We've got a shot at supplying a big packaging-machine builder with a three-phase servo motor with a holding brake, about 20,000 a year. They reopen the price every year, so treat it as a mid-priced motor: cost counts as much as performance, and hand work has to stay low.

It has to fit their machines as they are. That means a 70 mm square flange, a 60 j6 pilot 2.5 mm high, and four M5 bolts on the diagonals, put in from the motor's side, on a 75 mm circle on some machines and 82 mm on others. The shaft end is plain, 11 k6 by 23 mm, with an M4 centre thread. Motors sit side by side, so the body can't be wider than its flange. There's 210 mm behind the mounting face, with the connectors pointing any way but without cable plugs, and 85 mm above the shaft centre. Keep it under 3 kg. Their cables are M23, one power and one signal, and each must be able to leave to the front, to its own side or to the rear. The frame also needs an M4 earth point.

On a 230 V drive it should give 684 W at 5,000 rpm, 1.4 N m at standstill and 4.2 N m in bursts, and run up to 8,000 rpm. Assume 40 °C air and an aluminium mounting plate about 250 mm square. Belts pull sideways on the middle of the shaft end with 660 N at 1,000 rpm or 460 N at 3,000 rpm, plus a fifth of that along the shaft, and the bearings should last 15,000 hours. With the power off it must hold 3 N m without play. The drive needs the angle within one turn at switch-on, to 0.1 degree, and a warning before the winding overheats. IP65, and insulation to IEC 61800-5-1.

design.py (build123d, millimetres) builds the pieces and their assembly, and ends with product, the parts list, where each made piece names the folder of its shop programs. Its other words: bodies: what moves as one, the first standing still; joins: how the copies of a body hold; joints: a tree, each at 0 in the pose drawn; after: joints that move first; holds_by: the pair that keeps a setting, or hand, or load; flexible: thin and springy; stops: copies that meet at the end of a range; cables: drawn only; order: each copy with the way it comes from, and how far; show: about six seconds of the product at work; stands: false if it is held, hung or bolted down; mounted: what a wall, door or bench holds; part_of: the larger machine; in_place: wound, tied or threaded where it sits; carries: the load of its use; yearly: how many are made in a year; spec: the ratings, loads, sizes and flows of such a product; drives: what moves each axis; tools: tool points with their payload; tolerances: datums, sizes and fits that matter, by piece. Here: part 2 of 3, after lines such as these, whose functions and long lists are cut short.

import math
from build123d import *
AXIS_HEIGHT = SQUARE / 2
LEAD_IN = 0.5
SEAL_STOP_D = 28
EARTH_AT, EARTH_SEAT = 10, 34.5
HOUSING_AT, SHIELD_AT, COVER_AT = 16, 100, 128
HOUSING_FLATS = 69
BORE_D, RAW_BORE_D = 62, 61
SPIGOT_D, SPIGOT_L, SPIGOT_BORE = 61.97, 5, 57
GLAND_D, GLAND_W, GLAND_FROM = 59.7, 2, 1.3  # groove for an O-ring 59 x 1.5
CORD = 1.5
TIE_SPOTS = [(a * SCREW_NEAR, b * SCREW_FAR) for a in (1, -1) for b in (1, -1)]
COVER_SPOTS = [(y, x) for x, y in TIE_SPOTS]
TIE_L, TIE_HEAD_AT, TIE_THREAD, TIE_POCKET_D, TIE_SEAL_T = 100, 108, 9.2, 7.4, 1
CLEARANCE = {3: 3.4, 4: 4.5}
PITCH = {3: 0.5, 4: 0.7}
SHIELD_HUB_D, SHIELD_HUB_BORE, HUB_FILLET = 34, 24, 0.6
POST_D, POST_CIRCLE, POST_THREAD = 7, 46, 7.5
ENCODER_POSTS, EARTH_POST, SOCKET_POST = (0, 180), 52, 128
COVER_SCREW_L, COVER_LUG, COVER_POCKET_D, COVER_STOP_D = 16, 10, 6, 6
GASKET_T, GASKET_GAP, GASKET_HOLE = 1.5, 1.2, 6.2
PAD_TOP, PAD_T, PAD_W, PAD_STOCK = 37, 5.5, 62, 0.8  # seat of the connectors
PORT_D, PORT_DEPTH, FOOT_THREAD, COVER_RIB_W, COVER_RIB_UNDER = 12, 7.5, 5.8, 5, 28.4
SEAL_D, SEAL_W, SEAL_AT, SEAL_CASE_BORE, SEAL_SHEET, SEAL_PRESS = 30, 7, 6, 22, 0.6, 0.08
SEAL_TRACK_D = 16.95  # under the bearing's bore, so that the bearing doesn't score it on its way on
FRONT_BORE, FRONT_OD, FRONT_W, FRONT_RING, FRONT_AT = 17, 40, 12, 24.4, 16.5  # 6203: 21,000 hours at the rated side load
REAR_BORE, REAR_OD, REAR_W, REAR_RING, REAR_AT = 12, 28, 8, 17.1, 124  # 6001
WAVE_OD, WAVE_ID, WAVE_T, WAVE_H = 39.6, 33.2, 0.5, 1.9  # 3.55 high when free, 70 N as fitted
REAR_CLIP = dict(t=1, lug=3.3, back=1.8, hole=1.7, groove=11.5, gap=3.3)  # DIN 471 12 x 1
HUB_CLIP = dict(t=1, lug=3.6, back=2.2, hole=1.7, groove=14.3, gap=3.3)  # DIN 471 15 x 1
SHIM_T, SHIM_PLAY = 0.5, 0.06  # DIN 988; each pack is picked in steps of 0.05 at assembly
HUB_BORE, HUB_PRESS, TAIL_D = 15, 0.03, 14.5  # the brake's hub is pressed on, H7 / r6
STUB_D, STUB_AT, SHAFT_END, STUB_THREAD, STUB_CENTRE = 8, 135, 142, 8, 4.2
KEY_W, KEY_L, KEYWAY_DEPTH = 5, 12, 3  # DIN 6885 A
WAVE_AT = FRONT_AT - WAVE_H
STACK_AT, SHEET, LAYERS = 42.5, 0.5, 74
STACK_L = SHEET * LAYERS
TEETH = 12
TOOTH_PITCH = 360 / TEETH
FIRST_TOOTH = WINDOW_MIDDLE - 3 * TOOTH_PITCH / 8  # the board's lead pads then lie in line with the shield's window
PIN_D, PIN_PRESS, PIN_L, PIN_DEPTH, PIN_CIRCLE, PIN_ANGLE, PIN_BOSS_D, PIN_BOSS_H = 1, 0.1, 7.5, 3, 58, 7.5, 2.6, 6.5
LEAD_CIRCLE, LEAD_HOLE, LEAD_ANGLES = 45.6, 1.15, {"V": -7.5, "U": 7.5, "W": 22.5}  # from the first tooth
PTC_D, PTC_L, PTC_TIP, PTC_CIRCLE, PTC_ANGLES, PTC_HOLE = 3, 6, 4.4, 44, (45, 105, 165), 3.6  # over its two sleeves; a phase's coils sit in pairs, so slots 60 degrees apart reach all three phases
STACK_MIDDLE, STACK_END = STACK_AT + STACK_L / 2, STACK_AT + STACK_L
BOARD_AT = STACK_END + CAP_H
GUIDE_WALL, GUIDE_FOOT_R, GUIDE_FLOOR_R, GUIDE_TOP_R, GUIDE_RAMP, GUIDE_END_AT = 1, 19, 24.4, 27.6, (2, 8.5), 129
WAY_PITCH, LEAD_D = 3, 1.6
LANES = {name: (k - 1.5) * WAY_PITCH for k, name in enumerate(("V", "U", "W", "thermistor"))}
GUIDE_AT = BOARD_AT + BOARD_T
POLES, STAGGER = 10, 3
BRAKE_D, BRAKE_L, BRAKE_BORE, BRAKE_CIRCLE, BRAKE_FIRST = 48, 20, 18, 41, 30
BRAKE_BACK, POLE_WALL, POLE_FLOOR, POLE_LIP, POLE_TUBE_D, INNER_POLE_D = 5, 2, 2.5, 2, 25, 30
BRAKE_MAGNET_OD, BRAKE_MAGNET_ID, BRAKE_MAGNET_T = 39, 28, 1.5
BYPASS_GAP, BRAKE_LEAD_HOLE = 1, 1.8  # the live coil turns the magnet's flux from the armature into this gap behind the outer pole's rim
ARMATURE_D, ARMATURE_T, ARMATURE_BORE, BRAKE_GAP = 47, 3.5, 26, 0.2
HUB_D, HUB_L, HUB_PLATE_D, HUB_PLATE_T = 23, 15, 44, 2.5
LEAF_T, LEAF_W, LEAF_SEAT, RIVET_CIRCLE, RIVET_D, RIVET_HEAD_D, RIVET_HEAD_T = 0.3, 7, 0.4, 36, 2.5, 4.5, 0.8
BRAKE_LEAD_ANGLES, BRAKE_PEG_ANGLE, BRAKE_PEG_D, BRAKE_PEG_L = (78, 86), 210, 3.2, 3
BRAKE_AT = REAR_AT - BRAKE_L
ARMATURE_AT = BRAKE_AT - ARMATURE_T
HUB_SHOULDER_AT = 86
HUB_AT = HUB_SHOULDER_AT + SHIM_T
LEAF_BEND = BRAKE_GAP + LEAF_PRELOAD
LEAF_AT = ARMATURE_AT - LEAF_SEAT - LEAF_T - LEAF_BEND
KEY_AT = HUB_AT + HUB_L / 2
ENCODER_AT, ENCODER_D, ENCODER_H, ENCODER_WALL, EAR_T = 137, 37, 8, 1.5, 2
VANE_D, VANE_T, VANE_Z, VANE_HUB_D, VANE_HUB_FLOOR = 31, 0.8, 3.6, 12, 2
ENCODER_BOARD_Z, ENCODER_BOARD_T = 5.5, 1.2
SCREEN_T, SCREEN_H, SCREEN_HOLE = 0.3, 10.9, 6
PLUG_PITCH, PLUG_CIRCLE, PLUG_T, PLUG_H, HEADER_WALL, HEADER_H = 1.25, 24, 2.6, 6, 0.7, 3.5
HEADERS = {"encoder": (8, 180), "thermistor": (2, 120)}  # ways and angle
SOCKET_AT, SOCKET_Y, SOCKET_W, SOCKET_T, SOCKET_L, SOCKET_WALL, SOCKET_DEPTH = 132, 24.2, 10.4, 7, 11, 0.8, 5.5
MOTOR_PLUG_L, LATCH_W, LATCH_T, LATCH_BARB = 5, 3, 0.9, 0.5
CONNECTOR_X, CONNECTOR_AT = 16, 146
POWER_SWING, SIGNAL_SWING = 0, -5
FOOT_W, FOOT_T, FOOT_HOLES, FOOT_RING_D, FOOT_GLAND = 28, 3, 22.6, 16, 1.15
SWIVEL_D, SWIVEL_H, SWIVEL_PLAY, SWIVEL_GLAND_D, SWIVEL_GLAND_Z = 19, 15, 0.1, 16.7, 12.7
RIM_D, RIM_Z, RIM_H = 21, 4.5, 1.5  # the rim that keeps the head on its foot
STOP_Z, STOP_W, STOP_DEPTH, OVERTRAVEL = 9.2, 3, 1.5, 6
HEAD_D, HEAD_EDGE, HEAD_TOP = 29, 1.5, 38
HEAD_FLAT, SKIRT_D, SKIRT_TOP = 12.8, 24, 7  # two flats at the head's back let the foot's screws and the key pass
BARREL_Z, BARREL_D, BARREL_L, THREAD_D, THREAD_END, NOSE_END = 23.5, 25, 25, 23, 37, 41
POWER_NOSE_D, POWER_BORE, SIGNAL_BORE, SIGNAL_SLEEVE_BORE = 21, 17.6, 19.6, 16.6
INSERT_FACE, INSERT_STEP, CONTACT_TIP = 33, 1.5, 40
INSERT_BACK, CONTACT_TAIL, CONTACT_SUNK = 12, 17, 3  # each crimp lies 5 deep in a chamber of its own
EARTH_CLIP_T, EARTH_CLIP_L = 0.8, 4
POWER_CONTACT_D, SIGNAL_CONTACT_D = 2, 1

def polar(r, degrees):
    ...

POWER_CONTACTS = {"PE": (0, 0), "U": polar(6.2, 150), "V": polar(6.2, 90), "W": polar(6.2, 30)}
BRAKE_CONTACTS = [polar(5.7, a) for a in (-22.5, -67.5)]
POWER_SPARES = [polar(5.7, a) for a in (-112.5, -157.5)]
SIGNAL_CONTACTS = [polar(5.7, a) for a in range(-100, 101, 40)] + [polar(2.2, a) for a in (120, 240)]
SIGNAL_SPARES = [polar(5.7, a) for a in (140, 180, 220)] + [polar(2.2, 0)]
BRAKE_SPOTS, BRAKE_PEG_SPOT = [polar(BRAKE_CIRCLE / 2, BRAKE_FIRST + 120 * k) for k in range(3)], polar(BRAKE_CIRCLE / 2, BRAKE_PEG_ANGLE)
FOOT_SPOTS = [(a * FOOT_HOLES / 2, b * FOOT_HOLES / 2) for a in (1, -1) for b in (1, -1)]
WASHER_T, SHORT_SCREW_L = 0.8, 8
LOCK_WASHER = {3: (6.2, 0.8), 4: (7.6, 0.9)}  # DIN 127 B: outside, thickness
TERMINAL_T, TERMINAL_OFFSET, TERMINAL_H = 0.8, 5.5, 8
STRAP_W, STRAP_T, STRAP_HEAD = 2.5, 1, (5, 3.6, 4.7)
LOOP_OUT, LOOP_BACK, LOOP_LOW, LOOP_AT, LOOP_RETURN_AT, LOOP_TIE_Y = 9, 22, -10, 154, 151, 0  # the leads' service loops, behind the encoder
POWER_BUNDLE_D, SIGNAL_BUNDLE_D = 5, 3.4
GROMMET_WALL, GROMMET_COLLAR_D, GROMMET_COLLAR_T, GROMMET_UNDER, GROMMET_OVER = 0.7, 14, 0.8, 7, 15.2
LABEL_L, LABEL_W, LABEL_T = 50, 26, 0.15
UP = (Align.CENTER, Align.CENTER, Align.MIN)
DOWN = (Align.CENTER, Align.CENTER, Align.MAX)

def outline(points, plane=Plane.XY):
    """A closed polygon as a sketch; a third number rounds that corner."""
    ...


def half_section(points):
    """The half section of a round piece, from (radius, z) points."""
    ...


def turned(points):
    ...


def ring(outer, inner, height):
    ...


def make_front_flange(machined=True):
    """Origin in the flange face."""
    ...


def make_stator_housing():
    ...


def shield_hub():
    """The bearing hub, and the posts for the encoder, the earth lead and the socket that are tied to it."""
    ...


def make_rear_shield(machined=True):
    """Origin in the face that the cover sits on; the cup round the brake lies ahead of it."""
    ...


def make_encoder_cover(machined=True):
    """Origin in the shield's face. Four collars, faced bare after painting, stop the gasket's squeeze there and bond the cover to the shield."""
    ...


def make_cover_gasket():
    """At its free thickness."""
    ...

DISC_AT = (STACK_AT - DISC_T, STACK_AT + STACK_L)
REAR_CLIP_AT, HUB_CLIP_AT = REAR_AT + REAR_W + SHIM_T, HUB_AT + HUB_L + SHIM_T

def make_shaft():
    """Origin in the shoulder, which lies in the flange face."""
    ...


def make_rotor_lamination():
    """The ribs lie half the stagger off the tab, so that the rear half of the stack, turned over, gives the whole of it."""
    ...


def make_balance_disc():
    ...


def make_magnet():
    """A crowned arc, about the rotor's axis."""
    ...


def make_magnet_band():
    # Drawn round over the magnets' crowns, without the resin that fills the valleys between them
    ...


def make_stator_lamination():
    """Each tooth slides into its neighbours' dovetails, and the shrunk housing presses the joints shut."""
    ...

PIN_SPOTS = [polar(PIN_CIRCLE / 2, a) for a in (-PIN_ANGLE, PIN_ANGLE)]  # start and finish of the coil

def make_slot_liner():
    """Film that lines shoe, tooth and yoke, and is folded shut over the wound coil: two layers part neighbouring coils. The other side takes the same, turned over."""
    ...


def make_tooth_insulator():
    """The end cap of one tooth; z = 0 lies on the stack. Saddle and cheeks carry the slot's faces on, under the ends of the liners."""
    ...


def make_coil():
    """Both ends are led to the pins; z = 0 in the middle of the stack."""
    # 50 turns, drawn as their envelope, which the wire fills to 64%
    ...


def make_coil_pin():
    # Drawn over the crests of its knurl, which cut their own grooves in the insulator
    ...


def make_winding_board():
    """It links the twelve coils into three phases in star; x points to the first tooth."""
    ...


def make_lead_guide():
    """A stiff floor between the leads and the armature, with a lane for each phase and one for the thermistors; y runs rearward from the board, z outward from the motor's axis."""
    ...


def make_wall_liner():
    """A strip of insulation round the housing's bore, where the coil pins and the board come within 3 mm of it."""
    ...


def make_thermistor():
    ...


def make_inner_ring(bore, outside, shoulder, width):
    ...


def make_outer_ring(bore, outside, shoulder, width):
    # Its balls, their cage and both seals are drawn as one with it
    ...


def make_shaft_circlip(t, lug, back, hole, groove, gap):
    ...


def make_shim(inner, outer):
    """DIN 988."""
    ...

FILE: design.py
def waved_ring(inner, outer, t, height):
    """A flat ring whose underside lies height(degrees) above z = 0."""
    rims = [Edge.make_spline([(*polar(d / 2, a), height(a)) for a in range(0, 360, 5)], periodic=True) for d in (inner, outer)]
    with BuildPart() as waved:
        extrude(Face.make_surface_from_curves(*rims), amount=t, dir=(0, 0, 1))
    return waved.part


def make_wave_washer():
    return waved_ring(WAVE_ID, WAVE_OD, WAVE_T, lambda a: (WAVE_H - WAVE_T) * (1 + math.cos(math.radians(3 * a))) / 2)


def make_seal_case():
    r, t, bend = (SEAL_D + SEAL_PRESS) / 2, SEAL_SHEET, 1.2
    with BuildPart() as case:
        revolve(half_section([(SEAL_CASE_BORE / 2, 0), (r, 0, bend), (r, SEAL_W), (r - t, SEAL_W), (r - t, t, bend - t), (SEAL_CASE_BORE / 2, t)]), Axis.Z)
    return case.part


def make_seal_lip():
    r, rim, t = SEAL_TRACK_D / 2, SEAL_CASE_BORE / 2, SEAL_SHEET
    with BuildPart() as lip:  # dust lip in front
        revolve(half_section([(r, 0.2), (rim, 0.2), (rim, t), (rim + 2, t), (rim + 2, 1.4), (r + 2.2, 1.8), (r + 2, 3.9), (r + 2.8, 4.3), (r + 2.8, 5.6), (r + 1.8, 6.4), (r + 1.3, 6.4),
                              (r, 5), (r + 1.2, 2.4), (r + 1.2, 1.4), (r, 0.6)]), Axis.Z)
    return lip.part


def make_o_ring(root, bore):
    """With its cord unsqueezed, midway between its groove's root and the bore."""
    with BuildPart() as o_ring:
        Torus((root + bore) / 4, CORD / 2)
    return o_ring.part


def make_key():
    with BuildPart() as key:
        with BuildSketch():
            SlotOverall(KEY_L, KEY_W)
        extrude(amount=KEY_W)
    return key.part


# ================================================================ Permanent-magnet brake; z = 0 in its pole faces

OUTER_POLE_L = BRAKE_L - BRAKE_BACK - BRAKE_MAGNET_T
BRAKE_COIL_END = OUTER_POLE_L - POLE_FLOOR
BRAKE_LEAD_SPOTS = [polar(BRAKE_CIRCLE / 2, a) for a in BRAKE_LEAD_ANGLES]
LEAF_RIVETS = {"hub": 0, "armature": 60}


def make_brake_outer_pole():
    r, bore, rim = BRAKE_D / 2, BRAKE_MAGNET_ID / 2, BRAKE_L - BRAKE_BACK - BYPASS_GAP
    with BuildPart() as pole:
        revolve(half_section([(r - POLE_WALL, 0), (r, 0), (r, rim), (r - POLE_WALL, rim), (r - POLE_WALL, OUTER_POLE_L), (bore, OUTER_POLE_L),
                              (bore, BRAKE_COIL_END), (r - POLE_WALL, BRAKE_COIL_END)]), Axis.Z)
        with Locations((0, 0, BRAKE_COIL_END)), Locations(*BRAKE_LEAD_SPOTS):
            Cylinder(BRAKE_LEAD_HOLE / 2, POLE_FLOOR, align=UP, mode=Mode.SUBTRACT)  # for the coil's leads
    return pole.part


def make_brake_inner_pole():
    r, tube, back = BRAKE_D / 2, POLE_TUBE_D / 2, BRAKE_L - BRAKE_BACK
    with BuildPart() as pole:
        revolve(half_section([(BRAKE_BORE / 2, 0), (INNER_POLE_D / 2, 0), (INNER_POLE_D / 2, POLE_LIP), (tube, POLE_LIP), (tube, back), (r, back),
                              (r, BRAKE_L - 0.3), (r - 0.3, BRAKE_L), (REAR_RING / 2 + 2, BRAKE_L), (BRAKE_BORE / 2, BRAKE_L - 1)]), Axis.Z)
        with Locations((0, 0, back)):
            with Locations(*BRAKE_SPOTS):
                Cylinder(3 / 2, BRAKE_BACK, align=UP, mode=Mode.SUBTRACT)  # M3
            with Locations(*BRAKE_LEAD_SPOTS):
                Cylinder(BRAKE_LEAD_HOLE / 2, BRAKE_BACK, align=UP, mode=Mode.SUBTRACT)  # for the coil's leads
        with Locations((*BRAKE_PEG_SPOT, BRAKE_L)):  # the peg that clocks it in the shield
            Cylinder(BRAKE_PEG_D / 2, BRAKE_PEG_L, align=UP)
        chamfer(pole.edges().group_by(Axis.Z)[-1], LEAD_IN)
    return pole.part


def make_brake_magnet():
    with BuildPart() as magnet:
        with Locations((0, 0, OUTER_POLE_L)):
            add(ring(BRAKE_MAGNET_OD, BRAKE_MAGNET_ID, BRAKE_MAGNET_T))
    return magnet.part


def make_brake_coil():
    with BuildPart() as coil:
        with Locations((0, 0, POLE_LIP)):
            add(ring(BRAKE_D - 2 * POLE_WALL, POLE_TUBE_D, BRAKE_COIL_END - POLE_LIP))
    return coil.part


def make_brake_armature():
    """z = 0 on the side toward the hub."""
    with BuildPart() as armature:
        add(ring(ARMATURE_D, ARMATURE_BORE, ARMATURE_T))
        with PolarLocations(RIVET_CIRCLE / 2, 3, LEAF_RIVETS["armature"]):  # studs, riveted over the flat spring
            Cylinder(LEAF_W / 2 - 0.5, LEAF_SEAT, align=DOWN)
            Cylinder(RIVET_D / 2, LEAF_SEAT + LEAF_T, align=DOWN)
            with Locations((0, 0, -LEAF_SEAT - LEAF_T)):
                Cylinder(RIVET_HEAD_D / 2, RIVET_HEAD_T, align=DOWN)
        with PolarLocations(RIVET_CIRCLE / 2, 3, LEAF_RIVETS["hub"]):
            Cylinder(RIVET_HEAD_D / 2 + 0.1, RIVET_HEAD_T + 0.5, align=UP, mode=Mode.SUBTRACT)
    return armature.part


def leaf_height(angle):
    """The flat spring lies level round each rivet, and rises from the hub's to the armature's."""
    land, apart = 10, LEAF_RIVETS["armature"] - LEAF_RIVETS["hub"]
    along = min(max((apart - abs(angle % (2 * apart) - apart) - land) / (apart - 2 * land), 0), 1)
    return LEAF_BEND * along**2 * (3 - 2 * along)


def make_brake_spring():
    """Flat when free; drawn as the magnet holds it, bent toward the poles at the armature's three rivets."""
    with BuildPart() as spring:
        add(waved_ring(RIVET_CIRCLE - LEAF_W, RIVET_CIRCLE + LEAF_W, LEAF_T, leaf_height))
        with PolarLocations(RIVET_CIRCLE / 2, 6):
            Cylinder(RIVET_D / 2, ARMATURE_T, mode=Mode.SUBTRACT)
    return spring.part


def make_brake_hub():
    """z = 0 on the shims at the shaft's shoulder."""
    leaf = LEAF_AT - HUB_AT
    plate, rest = leaf - LEAF_SEAT, ARMATURE_AT - BRAKE_GAP - HUB_AT
    bore, guide, stop = HUB_BORE / 2, ARMATURE_BORE / 2 - 0.05, (RIVET_CIRCLE - LEAF_W) / 2 - 0.3
    with BuildPart() as hub:
        revolve(half_section([(bore + 0.3, 0), (HUB_D / 2, 0), (HUB_D / 2, plate - HUB_PLATE_T, 1), (HUB_PLATE_D / 2, plate - HUB_PLATE_T), (HUB_PLATE_D / 2, plate), (stop, plate),
                              (stop, rest), (guide, rest), (guide, HUB_L), (bore, HUB_L), (bore, 0.3)]), Axis.Z)
        Box(KEY_W, HUB_BORE / 2 + KEY_W - KEYWAY_DEPTH + 0.3, HUB_L, align=(Align.CENTER, Align.MIN, Align.MIN), mode=Mode.SUBTRACT)
        with Locations((0, 0, plate)):
            with PolarLocations(RIVET_CIRCLE / 2, 3, LEAF_RIVETS["hub"]):  # studs, riveted over the flat spring
                Cylinder(LEAF_W / 2 - 0.5, LEAF_SEAT, align=UP)
                Cylinder(RIVET_D / 2, LEAF_SEAT + LEAF_T, align=UP)
                with Locations((0, 0, LEAF_SEAT + LEAF_T)):
                    Cylinder(RIVET_HEAD_D / 2, RIVET_HEAD_T, align=UP)
            with PolarLocations(RIVET_CIRCLE / 2, 3, LEAF_RIVETS["armature"]):
                Cylinder(RIVET_HEAD_D / 2 + 0.1, HUB_PLATE_T, align=DOWN, mode=Mode.SUBTRACT)
    return hub.part


# ================================================================ Capacitive encoder; z = 0 on the shield's posts

ENCODER_TOP = ENCODER_BOARD_Z + ENCODER_BOARD_T
VANE_TOP = SHAFT_END + VANE_HUB_FLOOR - ENCODER_AT


def make_encoder_body():
    r, inner, pilot, bore = ENCODER_D / 2, ENCODER_D / 2 - ENCODER_WALL, SHIELD_HUB_BORE / 2 - 0.03, VANE_HUB_D / 2 + 1
    with BuildPart() as body:
        revolve(half_section([(bore, -1.5), (pilot - LEAD_IN, -1.5), (pilot, LEAD_IN - 1.5), (pilot, 0), (r, 0), (r, ENCODER_H), (inner, ENCODER_H), (inner, ENCODER_BOARD_Z),
                              (inner - 0.8, ENCODER_BOARD_Z), (inner - 0.8, VANE_Z - 1), (bore, VANE_Z - 1)]), Axis.Z)
        with BuildSketch():
            SlotCenterToCenter(POST_CIRCLE, POST_D)
            Circle(r - 0.5, mode=Mode.SUBTRACT)
            with Locations(*[polar(POST_CIRCLE / 2, a) for a in ENCODER_POSTS]):
                Circle(CLEARANCE[3] / 2, mode=Mode.SUBTRACT)
        extrude(amount=EAR_T)
    return body.part


def make_encoder_rotor():
    """A lobed vane that turns between the two rings of electrodes."""
    with BuildPart() as rotor:
        with BuildSketch(Plane.XY.offset(VANE_Z)):
            Circle(VANE_D / 2)
            with PolarLocations(VANE_D / 2 + 0.3, 16):
                Circle(1.8, mode=Mode.SUBTRACT)
        extrude(amount=VANE_T)
        Cylinder(VANE_HUB_D / 2, VANE_TOP, align=UP)
        Cylinder(STUB_D / 2, VANE_TOP - VANE_HUB_FLOOR, align=UP, mode=Mode.SUBTRACT)
        Cylinder(CLEARANCE[3] / 2, VANE_TOP, align=UP, mode=Mode.SUBTRACT)
    return rotor.part


def plug_width(ways):
    return ways * PLUG_PITCH + 1


def header_place(angle):
    """On the encoder's board; y points outward."""
    return Rot(0, 0, angle - 90) * Pos(0, PLUG_CIRCLE / 2, ENCODER_TOP)


def make_encoder_board():
    with BuildPart() as board:
        with Locations((0, 0, ENCODER_BOARD_Z)):
            add(ring(ENCODER_D - 2 * ENCODER_WALL, VANE_HUB_D + 1, ENCODER_BOARD_T))
        with Locations((0, 0, ENCODER_TOP)):
            for angle, size, height in ((0, (6, 6), 1), (285, (4, 5), 1.5), (75, (4, 5), 1.5), (322, (2, 3), 1), (38, (2, 3), 1)):  # converter, RS-485 driver, memory, regulator, crystal
                with PolarLocations(PLUG_CIRCLE / 2, 1, angle):
                    Box(*size, height, align=UP)
        for ways, angle in HEADERS.values():  # two headers, each with a keyway
            with Locations(header_place(angle)):
                Box(plug_width(ways) + 2 * HEADER_WALL, PLUG_T + 2 * HEADER_WALL, HEADER_H, align=UP)
                Box(plug_width(ways), PLUG_T, HEADER_H, align=UP, mode=Mode.SUBTRACT)
                Box(2, PLUG_T, HEADER_H, align=(Align.CENTER, Align.MAX, Align.MIN), mode=Mode.SUBTRACT)
    return board.part


def make_encoder_screen():
    """The encoder's steel lid: it screens the board and keeps the leads off the rotor's screw, and the two mounting screws earth it."""
    r = ENCODER_D / 2
    with BuildPart() as screen:
        revolve(half_section([(r, EAR_T), (r + SCREEN_T, EAR_T), (r + SCREEN_T, SCREEN_H, 1 + SCREEN_T), (SCREEN_HOLE / 2, SCREEN_H),
                              (SCREEN_HOLE / 2, SCREEN_H - SCREEN_T), (r, SCREEN_H - SCREEN_T, 1)]), Axis.Z)
        with BuildSketch(Plane.XY.offset(EAR_T)):
            SlotCenterToCenter(POST_CIRCLE, POST_D)
            Circle(r, mode=Mode.SUBTRACT)
            with Locations(*[polar(POST_CIRCLE / 2, a) for a in ENCODER_POSTS]):
                Circle(CLEARANCE[3] / 2, mode=Mode.SUBTRACT)
        extrude(amount=SCREEN_T)
        for ways, angle in HEADERS.values():
            with Locations(header_place(angle)):
                Box(plug_width(ways) + 2 * HEADER_WALL, PLUG_T + 2 * HEADER_WALL, PLUG_H, align=UP, mode=Mode.SUBTRACT)
    return screen.part


def make_small_plug(ways):
    with BuildPart() as plug:
        Box(plug_width(ways), PLUG_T, PLUG_H, align=UP)
        Box(1.8, PLUG_T / 2 + 0.6, PLUG_H, align=(Align.CENTER, Align.MAX, Align.MIN))  # key
    return plug.part


# ================================================================ Socket and plug for the phases and the brake; z = 0 in the socket's mouth

SOCKET_X, SOCKET_MOUTH_AT = -LANES["U"], SOCKET_AT + SOCKET_L
PHASE_WAYS = {phase: (LANES["U"] - LANES[phase], WAY_PITCH / 2) for phase in LEAD_ANGLES}
BRAKE_WAYS = [(WAY_PITCH, -WAY_PITCH / 2), (0, -WAY_PITCH / 2)]
LATCH_AT = 2  # the catch, under the mouth


def plug_nose():
    """One corner is cut off as its key."""
    x, y = SOCKET_W / 2 - SOCKET_WALL, SOCKET_T / 2 - SOCKET_WALL
    return outline([(x, y), (-x, y), (-x, 1 - y), (1 - x, -y), (x, -y)])


def make_motor_socket():
    # Its contacts, crimped to the leads, click in from below; they aren't drawn
    ear, side = Vector(polar(POST_CIRCLE / 2, SOCKET_POST)) - Vector(SOCKET_X, SOCKET_Y), -SOCKET_W / 2
    arm = outline([(side, SOCKET_T / 4), (ear.X, ear.Y + POST_D / 2), (ear.X, ear.Y - POST_D / 4), (side, -SOCKET_T / 2)])
    post = Pos(-SOCKET_X, -SOCKET_Y) * shield_hub()
    with BuildPart() as socket:
        Box(SOCKET_W, SOCKET_T, SOCKET_L, align=DOWN)
        with BuildSketch(Plane.XY.offset(-SOCKET_L)):  # a gusset under the ear bears on the post's flank: it takes the push on the plug, and clocks the socket
            add(arm)
            add(post, mode=Mode.SUBTRACT)
        extrude(amount=ENCODER_AT - SOCKET_AT)
        with BuildSketch(Plane.XY.offset(ENCODER_AT - SOCKET_MOUTH_AT)):
            add(arm)
            with Locations(ear):
                Circle(POST_D / 2)
                Circle(CLEARANCE[3] / 2, mode=Mode.SUBTRACT)
        extrude(amount=EAR_T)
        extrude(outline([(side, 0), (side - LATCH_BARB, 0.5 - LATCH_AT), (side - LATCH_BARB, -LATCH_AT), (side, -LATCH_AT)], Plane.XZ), LATCH_W / 2, both=True)  # the catch, with its ramp
        extrude(plug_nose(), SOCKET_DEPTH, dir=(0, 0, -1), mode=Mode.SUBTRACT)
        with Locations((0, 0, -SOCKET_L)), GridLocations(WAY_PITCH, WAY_PITCH, 3, 2):
            Cylinder(LEAD_D / 2 + 0.2, 2, align=UP, mode=Mode.SUBTRACT)
    return socket.part


def make_motor_plug():
    side = -SOCKET_W / 2
    arm, back = side - LATCH_BARB, side - LATCH_BARB - LATCH_T
    with BuildPart() as plug:
        Box(SOCKET_W, SOCKET_T, MOTOR_PLUG_L, align=UP)
        extrude(plug_nose(), SOCKET_DEPTH - 0.2, dir=(0, 0, -1))
        extrude(outline([(side, MOTOR_PLUG_L), (back, MOTOR_PLUG_L), (back, -LATCH_AT - 1.5), (arm, -LATCH_AT - 1.5), (side, -LATCH_AT - 0.5), (side, -LATCH_AT),
                         (arm, -LATCH_AT), (arm, MOTOR_PLUG_L - 1), (side, MOTOR_PLUG_L - 1)], Plane.XZ), LATCH_W / 2, both=True)  # latch
        with Locations((0, 0, MOTOR_PLUG_L)), GridLocations(WAY_PITCH, WAY_PITCH, 3, 2):
            Cylinder(LEAD_D / 2 + 0.2, 2, align=DOWN, mode=Mode.SUBTRACT)
    return plug.part


# ================================================================ Connectors; z = 0 under the foot, the barrel points to -y

BARREL = Plane((0, 0, BARREL_Z), x_dir=(1, 0, 0), z_dir=(0, -1, 0))  # its z runs out along the barrel


# Each is sold as one sealed unit. Its head is captive on the foot and turns by hand against a friction spring, which also carries the earth across; the spring isn't drawn


def make_connector_foot():
    r = SWIVEL_D / 2 - SWIVEL_PLAY / 2
    reach = 90 + OVERTRAVEL
    with BuildPart() as foot:
        with BuildSketch():
            RectangleRounded(FOOT_W, FOOT_W, 3)
            with Locations(*FOOT_SPOTS):
                Circle(CLEARANCE[3] / 2, mode=Mode.SUBTRACT)
        extrude(amount=FOOT_T)
        low, high, gland = SWIVEL_GLAND_Z - GLAND_W / 2, SWIVEL_GLAND_Z + GLAND_W / 2, SWIVEL_GLAND_D / 2
        revolve(half_section([(0, FOOT_T), (r, FOOT_T), (r, RIM_Z), (RIM_D / 2, RIM_Z), (RIM_D / 2, RIM_Z + RIM_H), (r, RIM_Z + RIM_H), (r, low), (gland, low), (gland, high), (r, high),
                              (r, SWIVEL_H - LEAD_IN), (r - LEAD_IN, SWIVEL_H), (0, SWIVEL_H)]), Axis.Z)
        Cylinder(PORT_D / 2, SWIVEL_H, align=UP, mode=Mode.SUBTRACT)
        Cylinder(GROMMET_COLLAR_D / 2 + 0.1, GROMMET_COLLAR_T, align=UP, mode=Mode.SUBTRACT)
        add(ring(FOOT_RING_D + CORD + GLAND_W, FOOT_RING_D + CORD - GLAND_W, FOOT_GLAND), mode=Mode.SUBTRACT)  # groove for the O-ring under it
        with BuildSketch(Plane.XY.offset(STOP_Z)):  # the head's lug runs in this track, whose ends limit the swing
            add(outline([(0, 0), polar(SWIVEL_D, -reach), (SWIVEL_D, -SWIVEL_D), (SWIVEL_D, SWIVEL_D), polar(SWIVEL_D, reach)]))
            for angle in (-reach, reach):
                Rectangle(SWIVEL_D, STOP_W, rotation=angle, align=(Align.MIN, Align.CENTER))
            Circle(SWIVEL_D / 2 - STOP_DEPTH - 0.2, mode=Mode.SUBTRACT)
        extrude(amount=STOP_W / 2 + 0.2, both=True, mode=Mode.SUBTRACT)
    return foot.part


def connector_shell(bore, nose):
    with BuildPart() as shell:
        with BuildSketch(Plane.XY.offset(SKIRT_TOP)):
            Circle(HEAD_D / 2)
            with PolarLocations(HEAD_FLAT, 2, 45, 180):
                Rectangle(HEAD_D, HEAD_D, align=(Align.MIN, Align.CENTER), mode=Mode.SUBTRACT)
        extrude(amount=HEAD_TOP - SKIRT_TOP)
        fillet(shell.edges().group_by(Axis.Z)[-1], HEAD_EDGE)
        with Locations((0, 0, FOOT_T)):
            Cylinder(SKIRT_D / 2, SKIRT_TOP - FOOT_T, align=UP)
        thread = THREAD_D / 2  # M23 x 1
        front = [(nose / 2, THREAD_END), (nose / 2, NOSE_END - 0.4), (nose / 2 - 0.4, NOSE_END), (0, NOSE_END)] if nose else [(0, THREAD_END)]
        with Locations(BARREL):
            add(turned([(0, 0), (BARREL_D / 2, 0), (BARREL_D / 2, BARREL_L - 0.6), (BARREL_D / 2 - 0.6, BARREL_L), (thread - 0.8, BARREL_L), (thread - 0.8, BARREL_L + 1.5), (thread, BARREL_L + 2.3),
                        (thread, THREAD_END - 0.6), (thread - 0.6, THREAD_END), *front]))
            add(turned([(0, -PORT_D / 2), (POWER_BORE / 2 - 0.8, -PORT_D / 2), (POWER_BORE / 2 - 0.8, INSERT_BACK), (bore / 2, INSERT_BACK), (bore / 2, NOSE_END), (0, NOSE_END)]), mode=Mode.SUBTRACT)
        Cylinder(SWIVEL_D / 2, SWIVEL_H + 0.8, align=UP, mode=Mode.SUBTRACT)
        Cylinder(POWER_BORE / 2 - 1, BARREL_Z, align=UP, mode=Mode.SUBTRACT)
        with Locations((0, 0, RIM_Z)):
            Cylinder(RIM_D / 2 + SWIVEL_PLAY, RIM_H + SWIVEL_PLAY, align=UP, mode=Mode.SUBTRACT)
        with Locations((0, STOP_DEPTH - SWIVEL_D / 2, STOP_Z)):
            Box(STOP_W, 2 * STOP_DEPTH, STOP_W, align=(Align.CENTER, Align.MAX, Align.CENTER))  # stop lug
    return shell.part


def make_power_shell():
    with BuildPart() as shell:
        add(connector_shell(POWER_BORE, POWER_NOSE_D))
        with BuildSketch(BARREL.offset(INSERT_FACE + INSERT_STEP)):  # keys that turn the plug the right way up
            for angle in (62, 118, 270):
                with PolarLocations(POWER_BORE / 2 + 0.2, 1, angle):
                    Rectangle(1.8, 2.6)
        extrude(amount=NOSE_END - INSERT_FACE - INSERT_STEP)
    return shell.part


def make_signal_shell():
    return connector_shell(SIGNAL_BORE, None)

def make_earth_clip():
    """It bonds the earth contact to the shell."""
    with BuildPart() as clip:
        with BuildSketch(Plane.XY.offset(CONTACT_TAIL + EARTH_CLIP_L)):
            Rectangle(EARTH_CLIP_T, POWER_BORE, align=(Align.CENTER, Align.MAX))
            Circle(POWER_BORE / 2, mode=Mode.INTERSECT)
            Circle(POWER_CONTACT_D / 2 + 0.5, mode=Mode.SUBTRACT)
        extrude(amount=EARTH_CLIP_L)
    return clip.part


def make_power_insert():
    """Along the barrel, like the sleeve and the contacts."""
    with BuildPart() as insert:
        with BuildSketch(Plane.XY.offset(INSERT_BACK)):
            Circle(POWER_BORE / 2)
        extrude(amount=INSERT_FACE + INSERT_STEP - INSERT_BACK)
        with BuildSketch(Plane.XY.offset(INSERT_FACE)):  # the four small ways lie on a lower step
            with Locations((0, -0.8)):
                Rectangle(POWER_BORE, POWER_BORE, align=(Align.CENTER, Align.MAX))
            Circle(3.8, mode=Mode.SUBTRACT)
        extrude(amount=INSERT_STEP, mode=Mode.SUBTRACT)
        with BuildSketch():
            with Locations(*POWER_CONTACTS.values()):
                Circle(POWER_CONTACT_D / 2 + 0.5)
            with Locations(*BRAKE_CONTACTS, *POWER_SPARES):
                Circle(SIGNAL_CONTACT_D / 2 + 0.3)
        extrude(amount=NOSE_END, mode=Mode.SUBTRACT)
        add(make_earth_clip(), mode=Mode.SUBTRACT)
    return insert.part


def make_signal_insert():
    with BuildPart() as insert:
        with BuildSketch(Plane.XY.offset(INSERT_BACK)):
            Circle(SIGNAL_SLEEVE_BORE / 2)
            with Locations(*SIGNAL_CONTACTS, *SIGNAL_SPARES):
                Circle(SIGNAL_CONTACT_D / 2 + 0.3, mode=Mode.SUBTRACT)
        extrude(amount=INSERT_FACE - INSERT_BACK)
    return insert.part


def make_signal_sleeve():
    r, bore = SIGNAL_BORE / 2, SIGNAL_SLEEVE_BORE / 2
    with BuildPart() as sleeve:
        revolve(half_section([(bore, INSERT_BACK), (r, INSERT_BACK), (r, NOSE_END), (r - 0.6, NOSE_END), (bore, NOSE_END - 3)]), Axis.Z)
        with Locations((0, bore, INSERT_FACE)):
            Box(1.6, 1.4, THREAD_END - INSERT_FACE + 1, align=UP)  # key
    return sleeve.part


def make_contact(d, shoulder, face):
    """A pin with a round tip, and a body that fills its chamber in the insert and ends in the crimp barrel."""
    with BuildPart() as contact:
        revolve(half_section([(0, CONTACT_TAIL), (d / 2 + shoulder, CONTACT_TAIL), (d / 2 + shoulder, face), (d / 2, face), (d / 2, CONTACT_TIP, 0.4 * d), (0, CONTACT_TIP)]), Axis.Z)
    return contact.part


# ================================================================ Screws and small parts


def make_cap_screw(size, length):
    """ISO 4762."""
    head, key = {3: (5.5, 2.5), 4: (7, 3)}[size]
    tip = 0.12 * size
    with BuildPart() as screw:
        revolve(half_section([(0, -length), (size / 2 - tip, -length), (size / 2, tip - length), (size / 2, 0), (head / 2, 0), (head / 2, size, size / 8), (0, size)]), Axis.Z)
        with BuildSketch(Plane.XY.offset(size)):
            RegularPolygon(key / 2, 6, major_radius=False)
        extrude(amount=-0.55 * size, mode=Mode.SUBTRACT)
    return screw.part


def make_washer():
    """ISO 7089 M4."""
    return ring(9, 4.3, WASHER_T)


def make_tie_seal():
    # A steel washer and the rubber lip that is bonded into its bore, drawn as one ring
    return ring(7, 4.5, TIE_SEAL_T)


def make_lock_washer(size):
    """DIN 127 B, pressed flat."""
    outer, t = LOCK_WASHER[size]
    with BuildPart() as washer:
        add(ring(outer, size + 0.1, t))
        with Locations(Location((0, outer / 2, t / 2), (0, 30, 0))):
            Box(0.25, outer / 2 + 1, 4 * t, mode=Mode.SUBTRACT)
    return washer.part


def make_earth_terminal():
    """A ring terminal with its barrel bent up."""
    with BuildPart() as terminal:
        with BuildSketch():
            Circle(3)
            Rectangle(TERMINAL_OFFSET, 3, align=(Align.MIN, Align.CENTER))
            Circle(1.6, mode=Mode.SUBTRACT)
        extrude(amount=TERMINAL_T)
        with Locations((TERMINAL_OFFSET, 0)):
            Cylinder(1.6, TERMINAL_H, align=UP)
            with Locations((0, 0, TERMINAL_H)):
                Cylinder(0.9, TERMINAL_H / 2, align=DOWN, mode=Mode.SUBTRACT)
    return terminal.part


def make_loop_tie(bundle):
    with BuildPart() as tie:
        with Locations((0, 0, -STRAP_W / 2)):
            add(ring(bundle + 2 * STRAP_T, bundle, STRAP_W))
        with Locations((0, (bundle + STRAP_T) / 2)):
            Box(*STRAP_HEAD, align=(Align.CENTER, Align.MIN, Align.CENTER))
    return tie.part


def make_port_sleeve():
    """It lines the port and the connector's foot, which holds its collar."""
    with BuildPart() as sleeve:
        with Locations((0, 0, -GROMMET_UNDER)):
            add(ring(PORT_D, PORT_D - 2 * GROMMET_WALL, GROMMET_UNDER + GROMMET_OVER))
        add(ring(GROMMET_COLLAR_D, PORT_D - GROMMET_WALL, GROMMET_COLLAR_T))
    return sleeve.part


def make_rating_label():
    with BuildPart() as label:
        with BuildSketch():
            RectangleRounded(LABEL_L, LABEL_W, 2)
        extrude(amount=LABEL_T)
    return label.part


# ================================================================ Places


def at(station, turn=0):
    """On the motor's axis, that far behind the flange face."""
    return Plane((0, station, AXIS_HEIGHT), x_dir=(-1, 0, 0), z_dir=(0, 1, 0)).location * Rot(0, 0, turn)


TURNED_OVER = Rot(180, 0, 0)
TOOTH_ANGLES = [FIRST_TOOTH + k * TOOTH_PITCH for k in range(TEETH)]
FEET = [Pos(side * CONNECTOR_X, CONNECTOR_AT, AXIS_HEIGHT + PAD_TOP) for side in (-1, 1)]
POWER_HEAD, SIGNAL_HEAD = FEET[0] * Rot(0, 0, POWER_SWING), FEET[1] * Rot(0, 0, SIGNAL_SWING)
POWER_BARREL, SIGNAL_BARREL = POWER_HEAD * BARREL.location, SIGNAL_HEAD * BARREL.location
EARTH_PLACE = Pos(0, EARTH_AT, AXIS_HEIGHT + EARTH_SEAT)
TERMINAL_PLACE = at(ENCODER_AT, EARTH_POST) * Pos(POST_CIRCLE / 2, 0) * Rot(0, 0, 90)
PLUG_PLACES = {name: at(ENCODER_AT) * header_place(angle) for name, (_, angle) in HEADERS.items()}
SOCKET_PLACE = at(SOCKET_MOUTH_AT) * Pos(SOCKET_X, SOCKET_Y)
GUIDE_PLACE = Pos(0, GUIDE_AT, AXIS_HEIGHT)
LOOP_TIES = [at(LOOP_RETURN_AT) * Pos(side * LOOP_BACK, LOOP_TIE_Y) * Rot(90, 0, 0) * Rot(0, 0, -side * 90) for side in (1, -1)]
MAGNET_ANGLES = [[(row - 0.5) * STAGGER + pole * 360 / POLES for pole in range(POLES)] for row in (0, 1)]
PTC_PLACES = [at(STACK_END + PTC_TIP, FIRST_TOOTH + angle) * Pos(PTC_CIRCLE / 2, 0) for angle in PTC_ANGLES]

if __name__ == "__main__":
    stator_lamination, rotor_lamination, insulator, liner = make_stator_lamination(), make_rotor_lamination(), make_tooth_insulator(), make_slot_liner()
    coil, coil_pin, magnet, disc, thermistor = make_coil(), make_coil_pin(), make_magnet(), make_balance_disc(), make_thermistor()
    body_o_ring, swivel_o_ring = make_o_ring(GLAND_D, BORE_D), make_o_ring(SWIVEL_GLAND_D, SWIVEL_D)
    foot, washer = make_connector_foot(), make_washer()
    foot_o_ring, port_sleeve = make_o_ring(FOOT_RING_D, FOOT_RING_D + 2 * CORD), make_port_sleeve()
    power_contact, small_contact = make_contact(POWER_CONTACT_D, 0.5, INSERT_FACE + INSERT_STEP - CONTACT_SUNK), make_contact(SIGNAL_CONTACT_D, 0.3, INSERT_FACE)
    tie_screw, cover_screw, short_screw = make_cap_screw(4, TIE_L), make_cap_screw(3, COVER_SCREW_L), make_cap_screw(3, SHORT_SCREW_L)
    tie_seal, hub_shim, gland = make_tie_seal(), make_shim(HUB_BORE, 21), GLAND_FROM + GLAND_W / 2
    assembly = Compound(children=[
        at(0) * make_front_flange(),  # Front flange-1
        at(HOUSING_AT) * make_stator_housing(),  # Stator housing-1
        at(COVER_AT) * make_rear_shield(),  # Rear shield-1
        at(COVER_AT) * make_encoder_cover(),  # Encoder cover-1
        *[at(station) * body_o_ring for station in (HOUSING_AT + gland, SHIELD_AT - gland)],  # Body O-ring
        at(COVER_AT + (GASKET_GAP - GASKET_T) / 2) * make_cover_gasket(),  # Cover gasket-1
        *[at(TIE_HEAD_AT - TIE_SEAL_T) * Pos(x, y) * tie_seal for x, y in TIE_SPOTS],  # Tie screw seal
        *[at(TIE_HEAD_AT) * Pos(x, y) * tie_screw for x, y in TIE_SPOTS],  # Tie screw
        *[at(COVER_AT + COVER_LUG) * Pos(x, y) * cover_screw for x, y in COVER_SPOTS],  # Cover screw, thread lock
        *[EARTH_PLACE * Pos(0, 0, k * WASHER_T) * washer for k in range(2)],  # Earth washer
        EARTH_PLACE * Pos(0, 0, 2 * WASHER_T) * make_lock_washer(4),  # Earth lock washer-1
        EARTH_PLACE * Pos(0, 0, 2 * WASHER_T + LOCK_WASHER[4][1]) * make_cap_screw(4, SHORT_SCREW_L),  # Earth screw-1
        Plane((HOUSING_FLATS / 2, (HOUSING_AT + SHIELD_AT) / 2, AXIS_HEIGHT), x_dir=(0, 1, 0), z_dir=(1, 0, 0)).location * make_rating_label(),  # Rating label-1
        *[at(STACK_AT + layer * SHEET, angle) * stator_lamination for angle in TOOTH_ANGLES for layer in range(LAYERS)],  # Stator lamination
        *[place * insulator for angle in TOOTH_ANGLES for place in (at(STACK_AT, angle) * TURNED_OVER, at(STACK_END, angle))],  # Tooth insulator
        *[at(STACK_MIDDLE, angle) * side * liner for angle in TOOTH_ANGLES for side in (Location(), TURNED_OVER)],  # Slot liner
        *[at(STACK_MIDDLE, angle) * coil for angle in TOOTH_ANGLES],  # Stator coil
        *[at(STACK_END + PIN_BOSS_H - PIN_DEPTH, angle) * Pos(x, y) * coil_pin for angle in TOOTH_ANGLES for x, y in PIN_SPOTS],  # Coil pin
        at(BOARD_AT, FIRST_TOOTH) * make_winding_board(),  # Winding board-1
        *[place * thermistor for place in PTC_PLACES],  # Thermistor
        at(STACK_END + LEAD_IN) * make_wall_liner(),  # Wall liner-1
        GUIDE_PLACE * make_lead_guide(),  # Lead guide-1
        LOOP_TIES[0] * make_loop_tie(POWER_BUNDLE_D),  # Power cable tie-1
        LOOP_TIES[1] * make_loop_tie(SIGNAL_BUNDLE_D),  # Signal cable tie-1
        at(0) * make_shaft(),  # Shaft-1
        *[(at(STACK_AT + k * SHEET) if k < LAYERS / 2 else at(STACK_AT + (k + 1) * SHEET, 180) * TURNED_OVER) * rotor_lamination for k in range(LAYERS)],  # Rotor lamination
        *[at(STACK_AT + (row + 0.5) * STACK_L / 2, angle) * magnet for row in (0, 1) for angle in MAGNET_ANGLES[row]],  # Rotor magnet
        at(STACK_AT) * make_magnet_band(),  # Magnet band-1
        *[at(station) * disc for station in DISC_AT],  # Balance disc
        at(SEAL_AT) * make_seal_case(),  # Shaft seal case-1
        at(SEAL_AT) * make_seal_lip(),  # Shaft seal lip-1
        at(FRONT_AT) * make_inner_ring(FRONT_BORE, FRONT_OD, FRONT_RING, FRONT_W),  # Front bearing inner ring-1
        at(FRONT_AT) * make_outer_ring(FRONT_BORE, FRONT_OD, FRONT_RING, FRONT_W),  # Front bearing outer ring-1
        at(WAVE_AT) * make_wave_washer(),  # Wave washer-1
        at(WAVE_AT - SHIM_T) * make_shim(SEAL_STOP_D, FRONT_OD),  # Wave washer shim-1
        at(REAR_AT) * make_inner_ring(REAR_BORE, REAR_OD, REAR_RING, REAR_W),  # Rear bearing inner ring-1
        at(REAR_AT) * make_outer_ring(REAR_BORE, REAR_OD, REAR_RING, REAR_W),  # Rear bearing outer ring-1
        at(REAR_AT + REAR_W) * make_shim(REAR_BORE, 18),  # Inner ring shim-1
        at(REAR_CLIP_AT) * make_shaft_circlip(**REAR_CLIP),  # Bearing circlip-1
        at(0) * Plane((0, HUB_BORE / 2 - KEYWAY_DEPTH, KEY_AT), x_dir=(0, 0, 1), z_dir=(0, 1, 0)).location * make_key(),  # Brake key-1
        *[at(station) * hub_shim for station in (HUB_SHOULDER_AT, HUB_AT + HUB_L)],  # Brake gap shim
        at(HUB_AT) * make_brake_hub(),  # Brake hub-1
        at(LEAF_AT) * make_brake_spring(),  # Brake flat spring-1
        at(ARMATURE_AT) * make_brake_armature(),  # Brake armature-1
        at(HUB_CLIP_AT) * make_shaft_circlip(**HUB_CLIP),  # Hub circlip-1
        at(BRAKE_AT) * make_brake_outer_pole(),  # Brake outer pole-1
        at(BRAKE_AT) * make_brake_inner_pole(),  # Brake inner pole-1
        at(BRAKE_AT) * make_brake_magnet(),  # Brake magnet-1
        at(BRAKE_AT) * make_brake_coil(),  # Brake coil-1
        *[at(COVER_AT) * Pos(x, y) * short_screw for x, y in BRAKE_SPOTS],  # Brake screw, thread lock
        at(ENCODER_AT) * make_encoder_body(),  # Encoder body-1
        at(ENCODER_AT) * make_encoder_board(),  # Encoder board-1
        at(ENCODER_AT) * make_encoder_rotor(),  # Encoder rotor-1
        at(ENCODER_AT) * make_encoder_screen(),  # Encoder screen-1
        *[at(ENCODER_AT + EAR_T + SCREEN_T, angle) * Pos(POST_CIRCLE / 2, 0) * short_screw for angle in ENCODER_POSTS],  # Encoder screw, thread lock
        at(ENCODER_AT + VANE_TOP) * short_screw,  # Encoder rotor screw, thread lock-1
        PLUG_PLACES["encoder"] * make_small_plug(HEADERS["encoder"][0]),  # Encoder plug-1
        PLUG_PLACES["thermistor"] * make_small_plug(HEADERS["thermistor"][0]),  # Thermistor plug-1
        SOCKET_PLACE * make_motor_socket(),  # Motor socket-1
        SOCKET_PLACE * make_motor_plug(),  # Motor plug-1
        at(ENCODER_AT + EAR_T, SOCKET_POST) * Pos(POST_CIRCLE / 2, 0) * short_screw,  # Socket screw, thread lock-1
        TERMINAL_PLACE * make_earth_terminal(),  # Earth terminal-1
        TERMINAL_PLACE * Pos(0, 0, TERMINAL_T) * make_lock_washer(3),  # Terminal lock washer-1
        TERMINAL_PLACE * Pos(0, 0, TERMINAL_T + LOCK_WASHER[3][1]) * short_screw,  # Earth terminal screw-1
        *[place * Pos(0, 0, FOOT_GLAND / 2) * foot_o_ring for place in FEET],  # Foot O-ring
        *[place * port_sleeve for place in FEET],  # Port sleeve grommet
        FEET[0] * Rot(0, 0, 180) * foot,  # Power connector foot-1
        FEET[1] * foot,  # Signal connector foot-1
        *[place * Pos(x, y, FOOT_T) * short_screw for place in FEET for x, y in FOOT_SPOTS],  # Connector screw, thread lock
        FEET[0] * Pos(0, 0, SWIVEL_GLAND_Z) * swivel_o_ring,  # Power swivel O-ring-1
        FEET[1] * Pos(0, 0, SWIVEL_GLAND_Z) * swivel_o_ring,  # Signal swivel O-ring-1
        POWER_HEAD * make_power_shell(),  # Power connector shell-1
        POWER_BARREL * make_power_insert(),  # Power connector insert-1
        POWER_BARREL * make_earth_clip(),  # Earth clip-1
        *[POWER_BARREL * Pos(x, y) * power_contact for x, y in POWER_CONTACTS.values()],  # Power contact
        *[POWER_BARREL * Pos(x, y) * small_contact for x, y in BRAKE_CONTACTS],  # Brake contact
        SIGNAL_HEAD * make_signal_shell(),  # Signal connector shell-1
        SIGNAL_BARREL * make_signal_sleeve(),  # Signal connector sleeve-1
        SIGNAL_BARREL * make_signal_insert(),  # Signal connector insert-1
        *[SIGNAL_BARREL * Pos(x, y) * small_contact for x, y in SIGNAL_CONTACTS],  # Signal contact
    ])


# ================================================================ Product


def copies(name, count, first=1):
    return [f"{name}-{k}" for k in range(first, first + count)]


def point(place, x=0, y=0, z=0):
    return [round(v, 2) for v in (place * Pos(x, y, z)).position]


def heading(place, x, y, z):
    return [round(v, 3) for v in ((place * Pos(x, y, z)).position - place.position).normalized()]


def inside(station, r, angle):
    return point(at(station), *polar(r, angle))


FRONT, REAR, ABOVE = [0, -1, 0], [0, 1, 0], [0, 0, 1]


def put(names, way=REAR, travel=40):
    return {"put": [names] if isinstance(names, str) else names, "from": way, "travel": travel}


def first(names):
    return {"put": [names] if isinstance(names, str) else names}


def tapped(size, start, end):
    return {"male": False, "d": size, "pitch": PITCH[size], "from": list(start), "to": list(end)}


def segment(k):
    """Tooth k: its stack, both insulators, both liners, both pins and its coil."""
    return dict(stack=copies("Stator lamination", LAYERS, k * LAYERS + 1), caps=copies("Tooth insulator", 2, 2 * k + 1),
                liners=copies("Slot liner", 2, 2 * k + 1), pins=copies("Coil pin", 2, 2 * k + 1), coil=f"Stator coil-{k + 1}")


def segment_joins(k):
    s, neighbour = segment(k), segment((k + 1) % TEETH)
    return [*[[a, b, "glue"] for a, b in zip(s["stack"], s["stack"][1:])],  # bonding varnish on the sheet
            *[[a, b, "glue"] for a, b in zip(s["stack"][::9], neighbour["stack"][::9])],  # impregnating resin sets in the dovetails; every ninth sheet is listed
            [s["caps"][0], s["stack"][0], "glue"], [s["caps"][1], s["stack"][-1], "glue"],
            *[[liner, s["coil"], "glue"] for liner in s["liners"]], [s["coil"], s["caps"][1], "glue"],
            *[join for pin in s["pins"] for join in ([pin, s["caps"][1], "press"], [pin, s["coil"], "solder"], [pin, "Winding board-1", "solder"])]]


def segment_steps(k):
    s, place = segment(k), at(0, TOOTH_ANGLES[k])
    return {"group": f"tooth {k + 1}", "steps": [
        first(s["stack"][0]), *[put(sheet, travel=2) for sheet in s["stack"][1:]],
        put(s["caps"][0], FRONT, 5), put(s["caps"][1], REAR, 5), put(s["pins"], REAR, 10),
        put(s["liners"][0], heading(place, 0, 1, 0), 10), put(s["liners"][1], heading(place, 0, -1, 0), 10), {"put": [s["coil"]], "in_place": "wound"}]}


ROTOR_STACK, MAGNETS = copies("Rotor lamination", LAYERS), copies("Rotor magnet", 2 * POLES)
FOOT_SCREWS = copies("Connector screw, thread lock", 2 * len(FOOT_SPOTS))
BRAKE_ROTOR = ["Brake hub-1", "Brake flat spring-1", "Brake armature-1"]
BRAKE_BODY = ["Brake inner pole-1", "Brake outer pole-1", "Brake magnet-1", "Brake coil-1"]
POWER_HEAD_PARTS = ["Power connector shell-1", "Power connector insert-1", "Earth clip-1", *copies("Power contact", 4), *copies("Brake contact", 2)]
SIGNAL_HEAD_PARTS = ["Signal connector shell-1", "Signal connector sleeve-1", "Signal connector insert-1", *copies("Signal contact", 8)]
SEAL = "rotary shaft seal 17 x 30 x 7, type B, steel case, FKM"
BRAKE = "permanent-magnet holding brake 3 N m, 24 V, 7 W, 48 x 37.5, bore 15"
ENCODER = "capacitive absolute encoder 37 mm, single-turn, 16 sine periods, 7 to 12 V"
POWER = "M23 rotatable angled power connector, friction swivel, 8 ways, 630 V, 30 A, earth contact bonded to the shell"
SIGNAL = "M23 rotatable angled signal connector, friction swivel, 12 ways, 160 V, 7 A"
NICKEL, BLACK = "#a9a69c nickel", "black paint"
POWER_RANGE = [-180 - OVERTRAVEL - POWER_SWING, OVERTRAVEL - POWER_SWING]
SIGNAL_RANGE = [-OVERTRAVEL - SIGNAL_SWING, 180 + OVERTRAVEL - SIGNAL_SWING]
SPIGOT_LANDS = (GLAND_FROM / 2, SPIGOT_L - 2 * LEAD_IN)


def waypoint(station, x, y, way):
    return ["frame", point(at(station), x, y), heading(at(0), *way)]


def rearward(station, r, angle):
    return ["frame", inside(station, r, angle), REAR]


def service_loop(side, wide, deep):
    """Down behind the encoder and up again through a tie, so that the cover can be lifted aside; wide and deep are the lead's place in its bundle."""
    out, back, turn = side * (LOOP_OUT - wide), side * (LOOP_BACK + wide), (LOOP_BACK - LOOP_OUT) / 2 + wide
    return [*[waypoint(LOOP_AT + deep, out, y, (0, -1, 0)) for y in (LOOP_TIE_Y, LOOP_LOW)],
            waypoint((LOOP_AT + LOOP_RETURN_AT) / 2 + deep, (out + back) / 2, LOOP_LOW - turn, (side, 0, 0)),
            *[waypoint(LOOP_RETURN_AT + deep, back, y, (0, 1, 0)) for y in (LOOP_LOW, LOOP_TIE_Y + 2 * STRAP_W)]]


def up_the_port(head, body, barrel, contact):
    """The last stretch of a lead: up through its connector's foot in a lane of its own, and forward into a contact."""
    lane = (contact[0] / 2, contact[1] / 2)
    return [["frame", point(head, *lane, -GROMMET_UNDER), ABOVE], [body, point(head, *lane, SWIVEL_GLAND_Z), ABOVE],
            *[[body, point(barrel, *contact, z), heading(barrel, 0, 0, 1)] for z in (INSERT_BACK, CONTACT_TAIL)]]


def plug_way(plug, k):
    return point(PLUG_PLACES[plug], (k - (HEADERS[plug][0] - 1) / 2) * PLUG_PITCH, 0, PLUG_H)


def socket_way(way, z):
    return ["frame", point(SOCKET_PLACE, *way, z), REAR]


def along_the_guide(start, x):
    """From a place (x, y) on the winding board up the guide's ramp in two equal bends, and along the lane at x to its end."""
    lane, run = GUIDE_FLOOR_R + GUIDE_WALL + LEAD_D / 2 + 0.1, GUIDE_RAMP[1] + 0.5
    across, up = x - start[0], lane - start[1]
    return [waypoint(GUIDE_AT + run / 2, x - across / 2, lane - up / 2, (2 * run * across, 2 * run * up, run**2 - across**2 - up**2)),
            *[waypoint(station, x, lane, (0, 0, 1)) for station in (GUIDE_AT + run, GUIDE_END_AT)]]


def lead(d, colour, *through):
    return {"d": d, "finish": f"{colour} plastic", "through": list(through)}


def power_lead(d, colour, start, lane, contact):
    """Its start, then the service loop, the power connector's port and a contact."""
    return lead(d, colour, start, *service_loop(1, *lane), *up_the_port(POWER_HEAD, "power head", POWER_BARREL, contact))


def phase_lead(phase, colour):
    pad = polar(LEAD_CIRCLE / 2, FIRST_TOOTH + LEAD_ANGLES[phase])
    return lead(LEAD_D, colour, waypoint(GUIDE_AT, *pad, (0, 0, 1)), *along_the_guide(pad, -LANES[phase]), socket_way(PHASE_WAYS[phase], -SOCKET_L))


def round_the_board(r, angle, way):
    """A place on a circle behind the winding board, ahead of the brake's hub; the angle counts from the first tooth, and way is 1 or -1."""
    c, s = polar(1, FIRST_TOOTH + angle)
    return waypoint(GUIDE_AT + 2.5, r * c, r * s, (-way * s, way * c, 0))


def thermistor_link(k):
    """From one thermistor to the next, which puts them in series."""
    side = 0.5 - k
    return lead(0.9, "white", ["frame", point(PTC_PLACES[k], side, 0, PTC_L), REAR], round_the_board(24, (PTC_ANGLES[k] + PTC_ANGLES[k + 1]) / 2, 1),
                ["frame", point(PTC_PLACES[k + 1], side, 0, PTC_L), FRONT])


def thermistor_lead(way):
    """From the first thermistor, or back round the board from the last; in a lane of its own, and then past the socket's ear to the encoder."""
    side = way - 0.5
    bead = polar(PTC_CIRCLE / 2 + side, FIRST_TOOTH + PTC_ANGLES[0])
    path = along_the_guide(bead, -LANES["thermistor"] - side)
    if way:
        path = [*[round_the_board(26, angle, -1) for angle in (135, 85, 35)], *path[1:]]
    return lead(0.9, "white", ["frame", point(PTC_PLACES[-way], side, 0, PTC_L), REAR], *path,
                *[waypoint(station, -LOOP_OUT - side, SOCKET_Y + 2, (0, 0, 1)) for station in (ENCODER_AT, SOCKET_MOUTH_AT)],
                waypoint(LOOP_AT, -LOOP_OUT - side + 1, POST_CIRCLE / 2 - 5, (0, -1, 0)), ["frame", plug_way("thermistor", way), FRONT])


PHASE_COLOURS, BRAKE_COLOURS = {"V": "brown", "U": "black", "W": "grey"}, ("red", "blue")
MOTOR_LEADS = [*[phase_lead(phase, colour) for phase, colour in PHASE_COLOURS.items()],
               *[lead(1.1, colour, *[rearward(station, BRAKE_CIRCLE / 2, angle) for station in (BRAKE_AT + BRAKE_COIL_END, REAR_AT)], socket_way(way, -SOCKET_L))
                 for colour, angle, way in zip(BRAKE_COLOURS, BRAKE_LEAD_ANGLES, BRAKE_WAYS)],
               thermistor_lead(0), thermistor_lead(1), thermistor_link(0), thermistor_link(1)]
POWER_LEADS = [*[power_lead(LEAD_D, colour, socket_way(PHASE_WAYS[phase], MOTOR_PLUG_L), polar(1.2, lane), POWER_CONTACTS[phase])
                 for (phase, colour), lane in zip(PHASE_COLOURS.items(), (135, 45, -45))],
               *[power_lead(1.1, colour, socket_way(way, MOTOR_PLUG_L), lane, contact) for colour, way, lane, contact in zip(BRAKE_COLOURS, BRAKE_WAYS, ((0, -1.9), (1.9, 0)), BRAKE_CONTACTS)],
               power_lead(LEAD_D, "#9ab529", ["frame", point(TERMINAL_PLACE, TERMINAL_OFFSET, 0, TERMINAL_H), REAR], polar(1.2, 225), POWER_CONTACTS["PE"])]
SIGNAL_LEADS = [lead(0.9, colour, ["frame", plug_way("encoder", way), REAR], *service_loop(-1, *polar(1.2, lane))[1:], *up_the_port(SIGNAL_HEAD, "signal head", SIGNAL_BARREL, contact))
                for way, (colour, lane, contact) in enumerate(zip(("red", "blue", "white", "brown", "pink", "black", "grey", "green"), (270, 225, 315, 180, 0, 135, 45, 90), SIGNAL_CONTACTS))]

product = {
    "name": "Three-phase servo motor with holding brake, 70 mm flange",
    "yearly": 20000,
    "part_of": "machine axis",
    "stands": False,
    "mounted": ["Front flange-1"],
    "pieces": {
        # The flange is black all over, its recess too; only its face, the pilot's rim, its seats and the earth screw's spot face are bright
        "Front flange": {"folder": "front_flange", "material": "aluminium A380", "finish": "aluminium", "inside": BLACK},
        "Stator housing": {"folder": "stator_housing", "material": "aluminium 6061-T6", "finish": BLACK},
        "Rear shield": {"folder": "rear_shield", "material": "aluminium A380", "finish": BLACK},
        "Encoder cover": {"folder": "encoder_cover", "material": "aluminium A380", "finish": BLACK},
        "Cover gasket": {"folder": "cover_gasket", "material": "rubber NBR", "finish": "black rubber"},
        "Shaft": {"folder": "shaft", "material": "steel C45", "finish": "bright steel"},
        "Stator lamination": {"folder": "stator_lamination", "material": "electrical steel M400-50A", "finish": "grey steel"},
        "Rotor lamination": {"folder": "rotor_lamination", "material": "electrical steel M400-50A", "finish": "grey steel"},
        "Balance disc": {"folder": "balance_disc", "material": "brass C260", "finish": "brass"},
        "Tooth insulator": {"folder": "tooth_insulator", "material": "PPS-GF40", "finish": "#d8cfb4 plastic"},
        "Lead guide": {"folder": "lead_guide", "material": "PPS-GF40", "finish": "#d8cfb4 plastic"},
        "Winding board": {"folder": "winding_board", "material": "FR4", "finish": "green plastic"},
        # Wire, tape and strip are bought by the length; coils, band and liners are wound, cut or folded from them at assembly
        "Stator coil": {"bought": "enamelled copper wire 0.56 mm, class 200, 50 turns", "material": "copper", "finish": "copper", "grams": 12},
        "Slot liner": {"bought": "slot insulation, creased aramid-polyester laminate 0.2 mm, class F, cut to 45", "material": "aramid laminate", "finish": "white plastic", "grams": 0.2, "flexible": True},
        "Wall liner": {"bought": "insulating strip, aramid paper 0.18 x 14 mm, class H", "material": "aramid paper", "finish": "white plastic", "grams": 0.4, "flexible": True},
        "Coil pin": {"bought": "terminal pin 1 x 7.5, knurled, tinned brass", "material": "brass", "finish": "tin", "grams": 0.05},
        "Thermistor": {"bought": "PTC thermistor 150 C, DIN 44082, one of a set of three wired in series, beads and leads double-sleeved: reinforced insulation, 4 kV", "material": "ceramic in PTFE", "finish": "blue plastic", "grams": 0.3},
        "Port sleeve grommet": {"bought": "sleeve grommet 12 x 22, silicone", "material": "silicone", "finish": "black rubber", "grams": 0.7},
        **{f"{place} cable tie": {"bought": "cable tie 2.5 x 100, heat-stabilised nylon, 80 N", "material": "pa66", "finish": "black plastic", "grams": 0.15}
           for place in ("Power", "Signal")},
        "Rotor magnet": {"bought": "NdFeB arc magnet N45SH, 9 x 18.3 x 2.5", "material": "NdFeB", "finish": "nickel", "grams": 2.55},
        "Magnet band": {"bought": "glass-epoxy banding tape 0.25 mm", "material": "glass fibre", "finish": "#c9c48f plastic", "grams": 2},
        # Both bearings are ordered with two seals, grease for 150 C and radial clearance C3, as their inner rings are tight and run warm
        "Front bearing inner ring": {"bought": "BEARING 6203"},
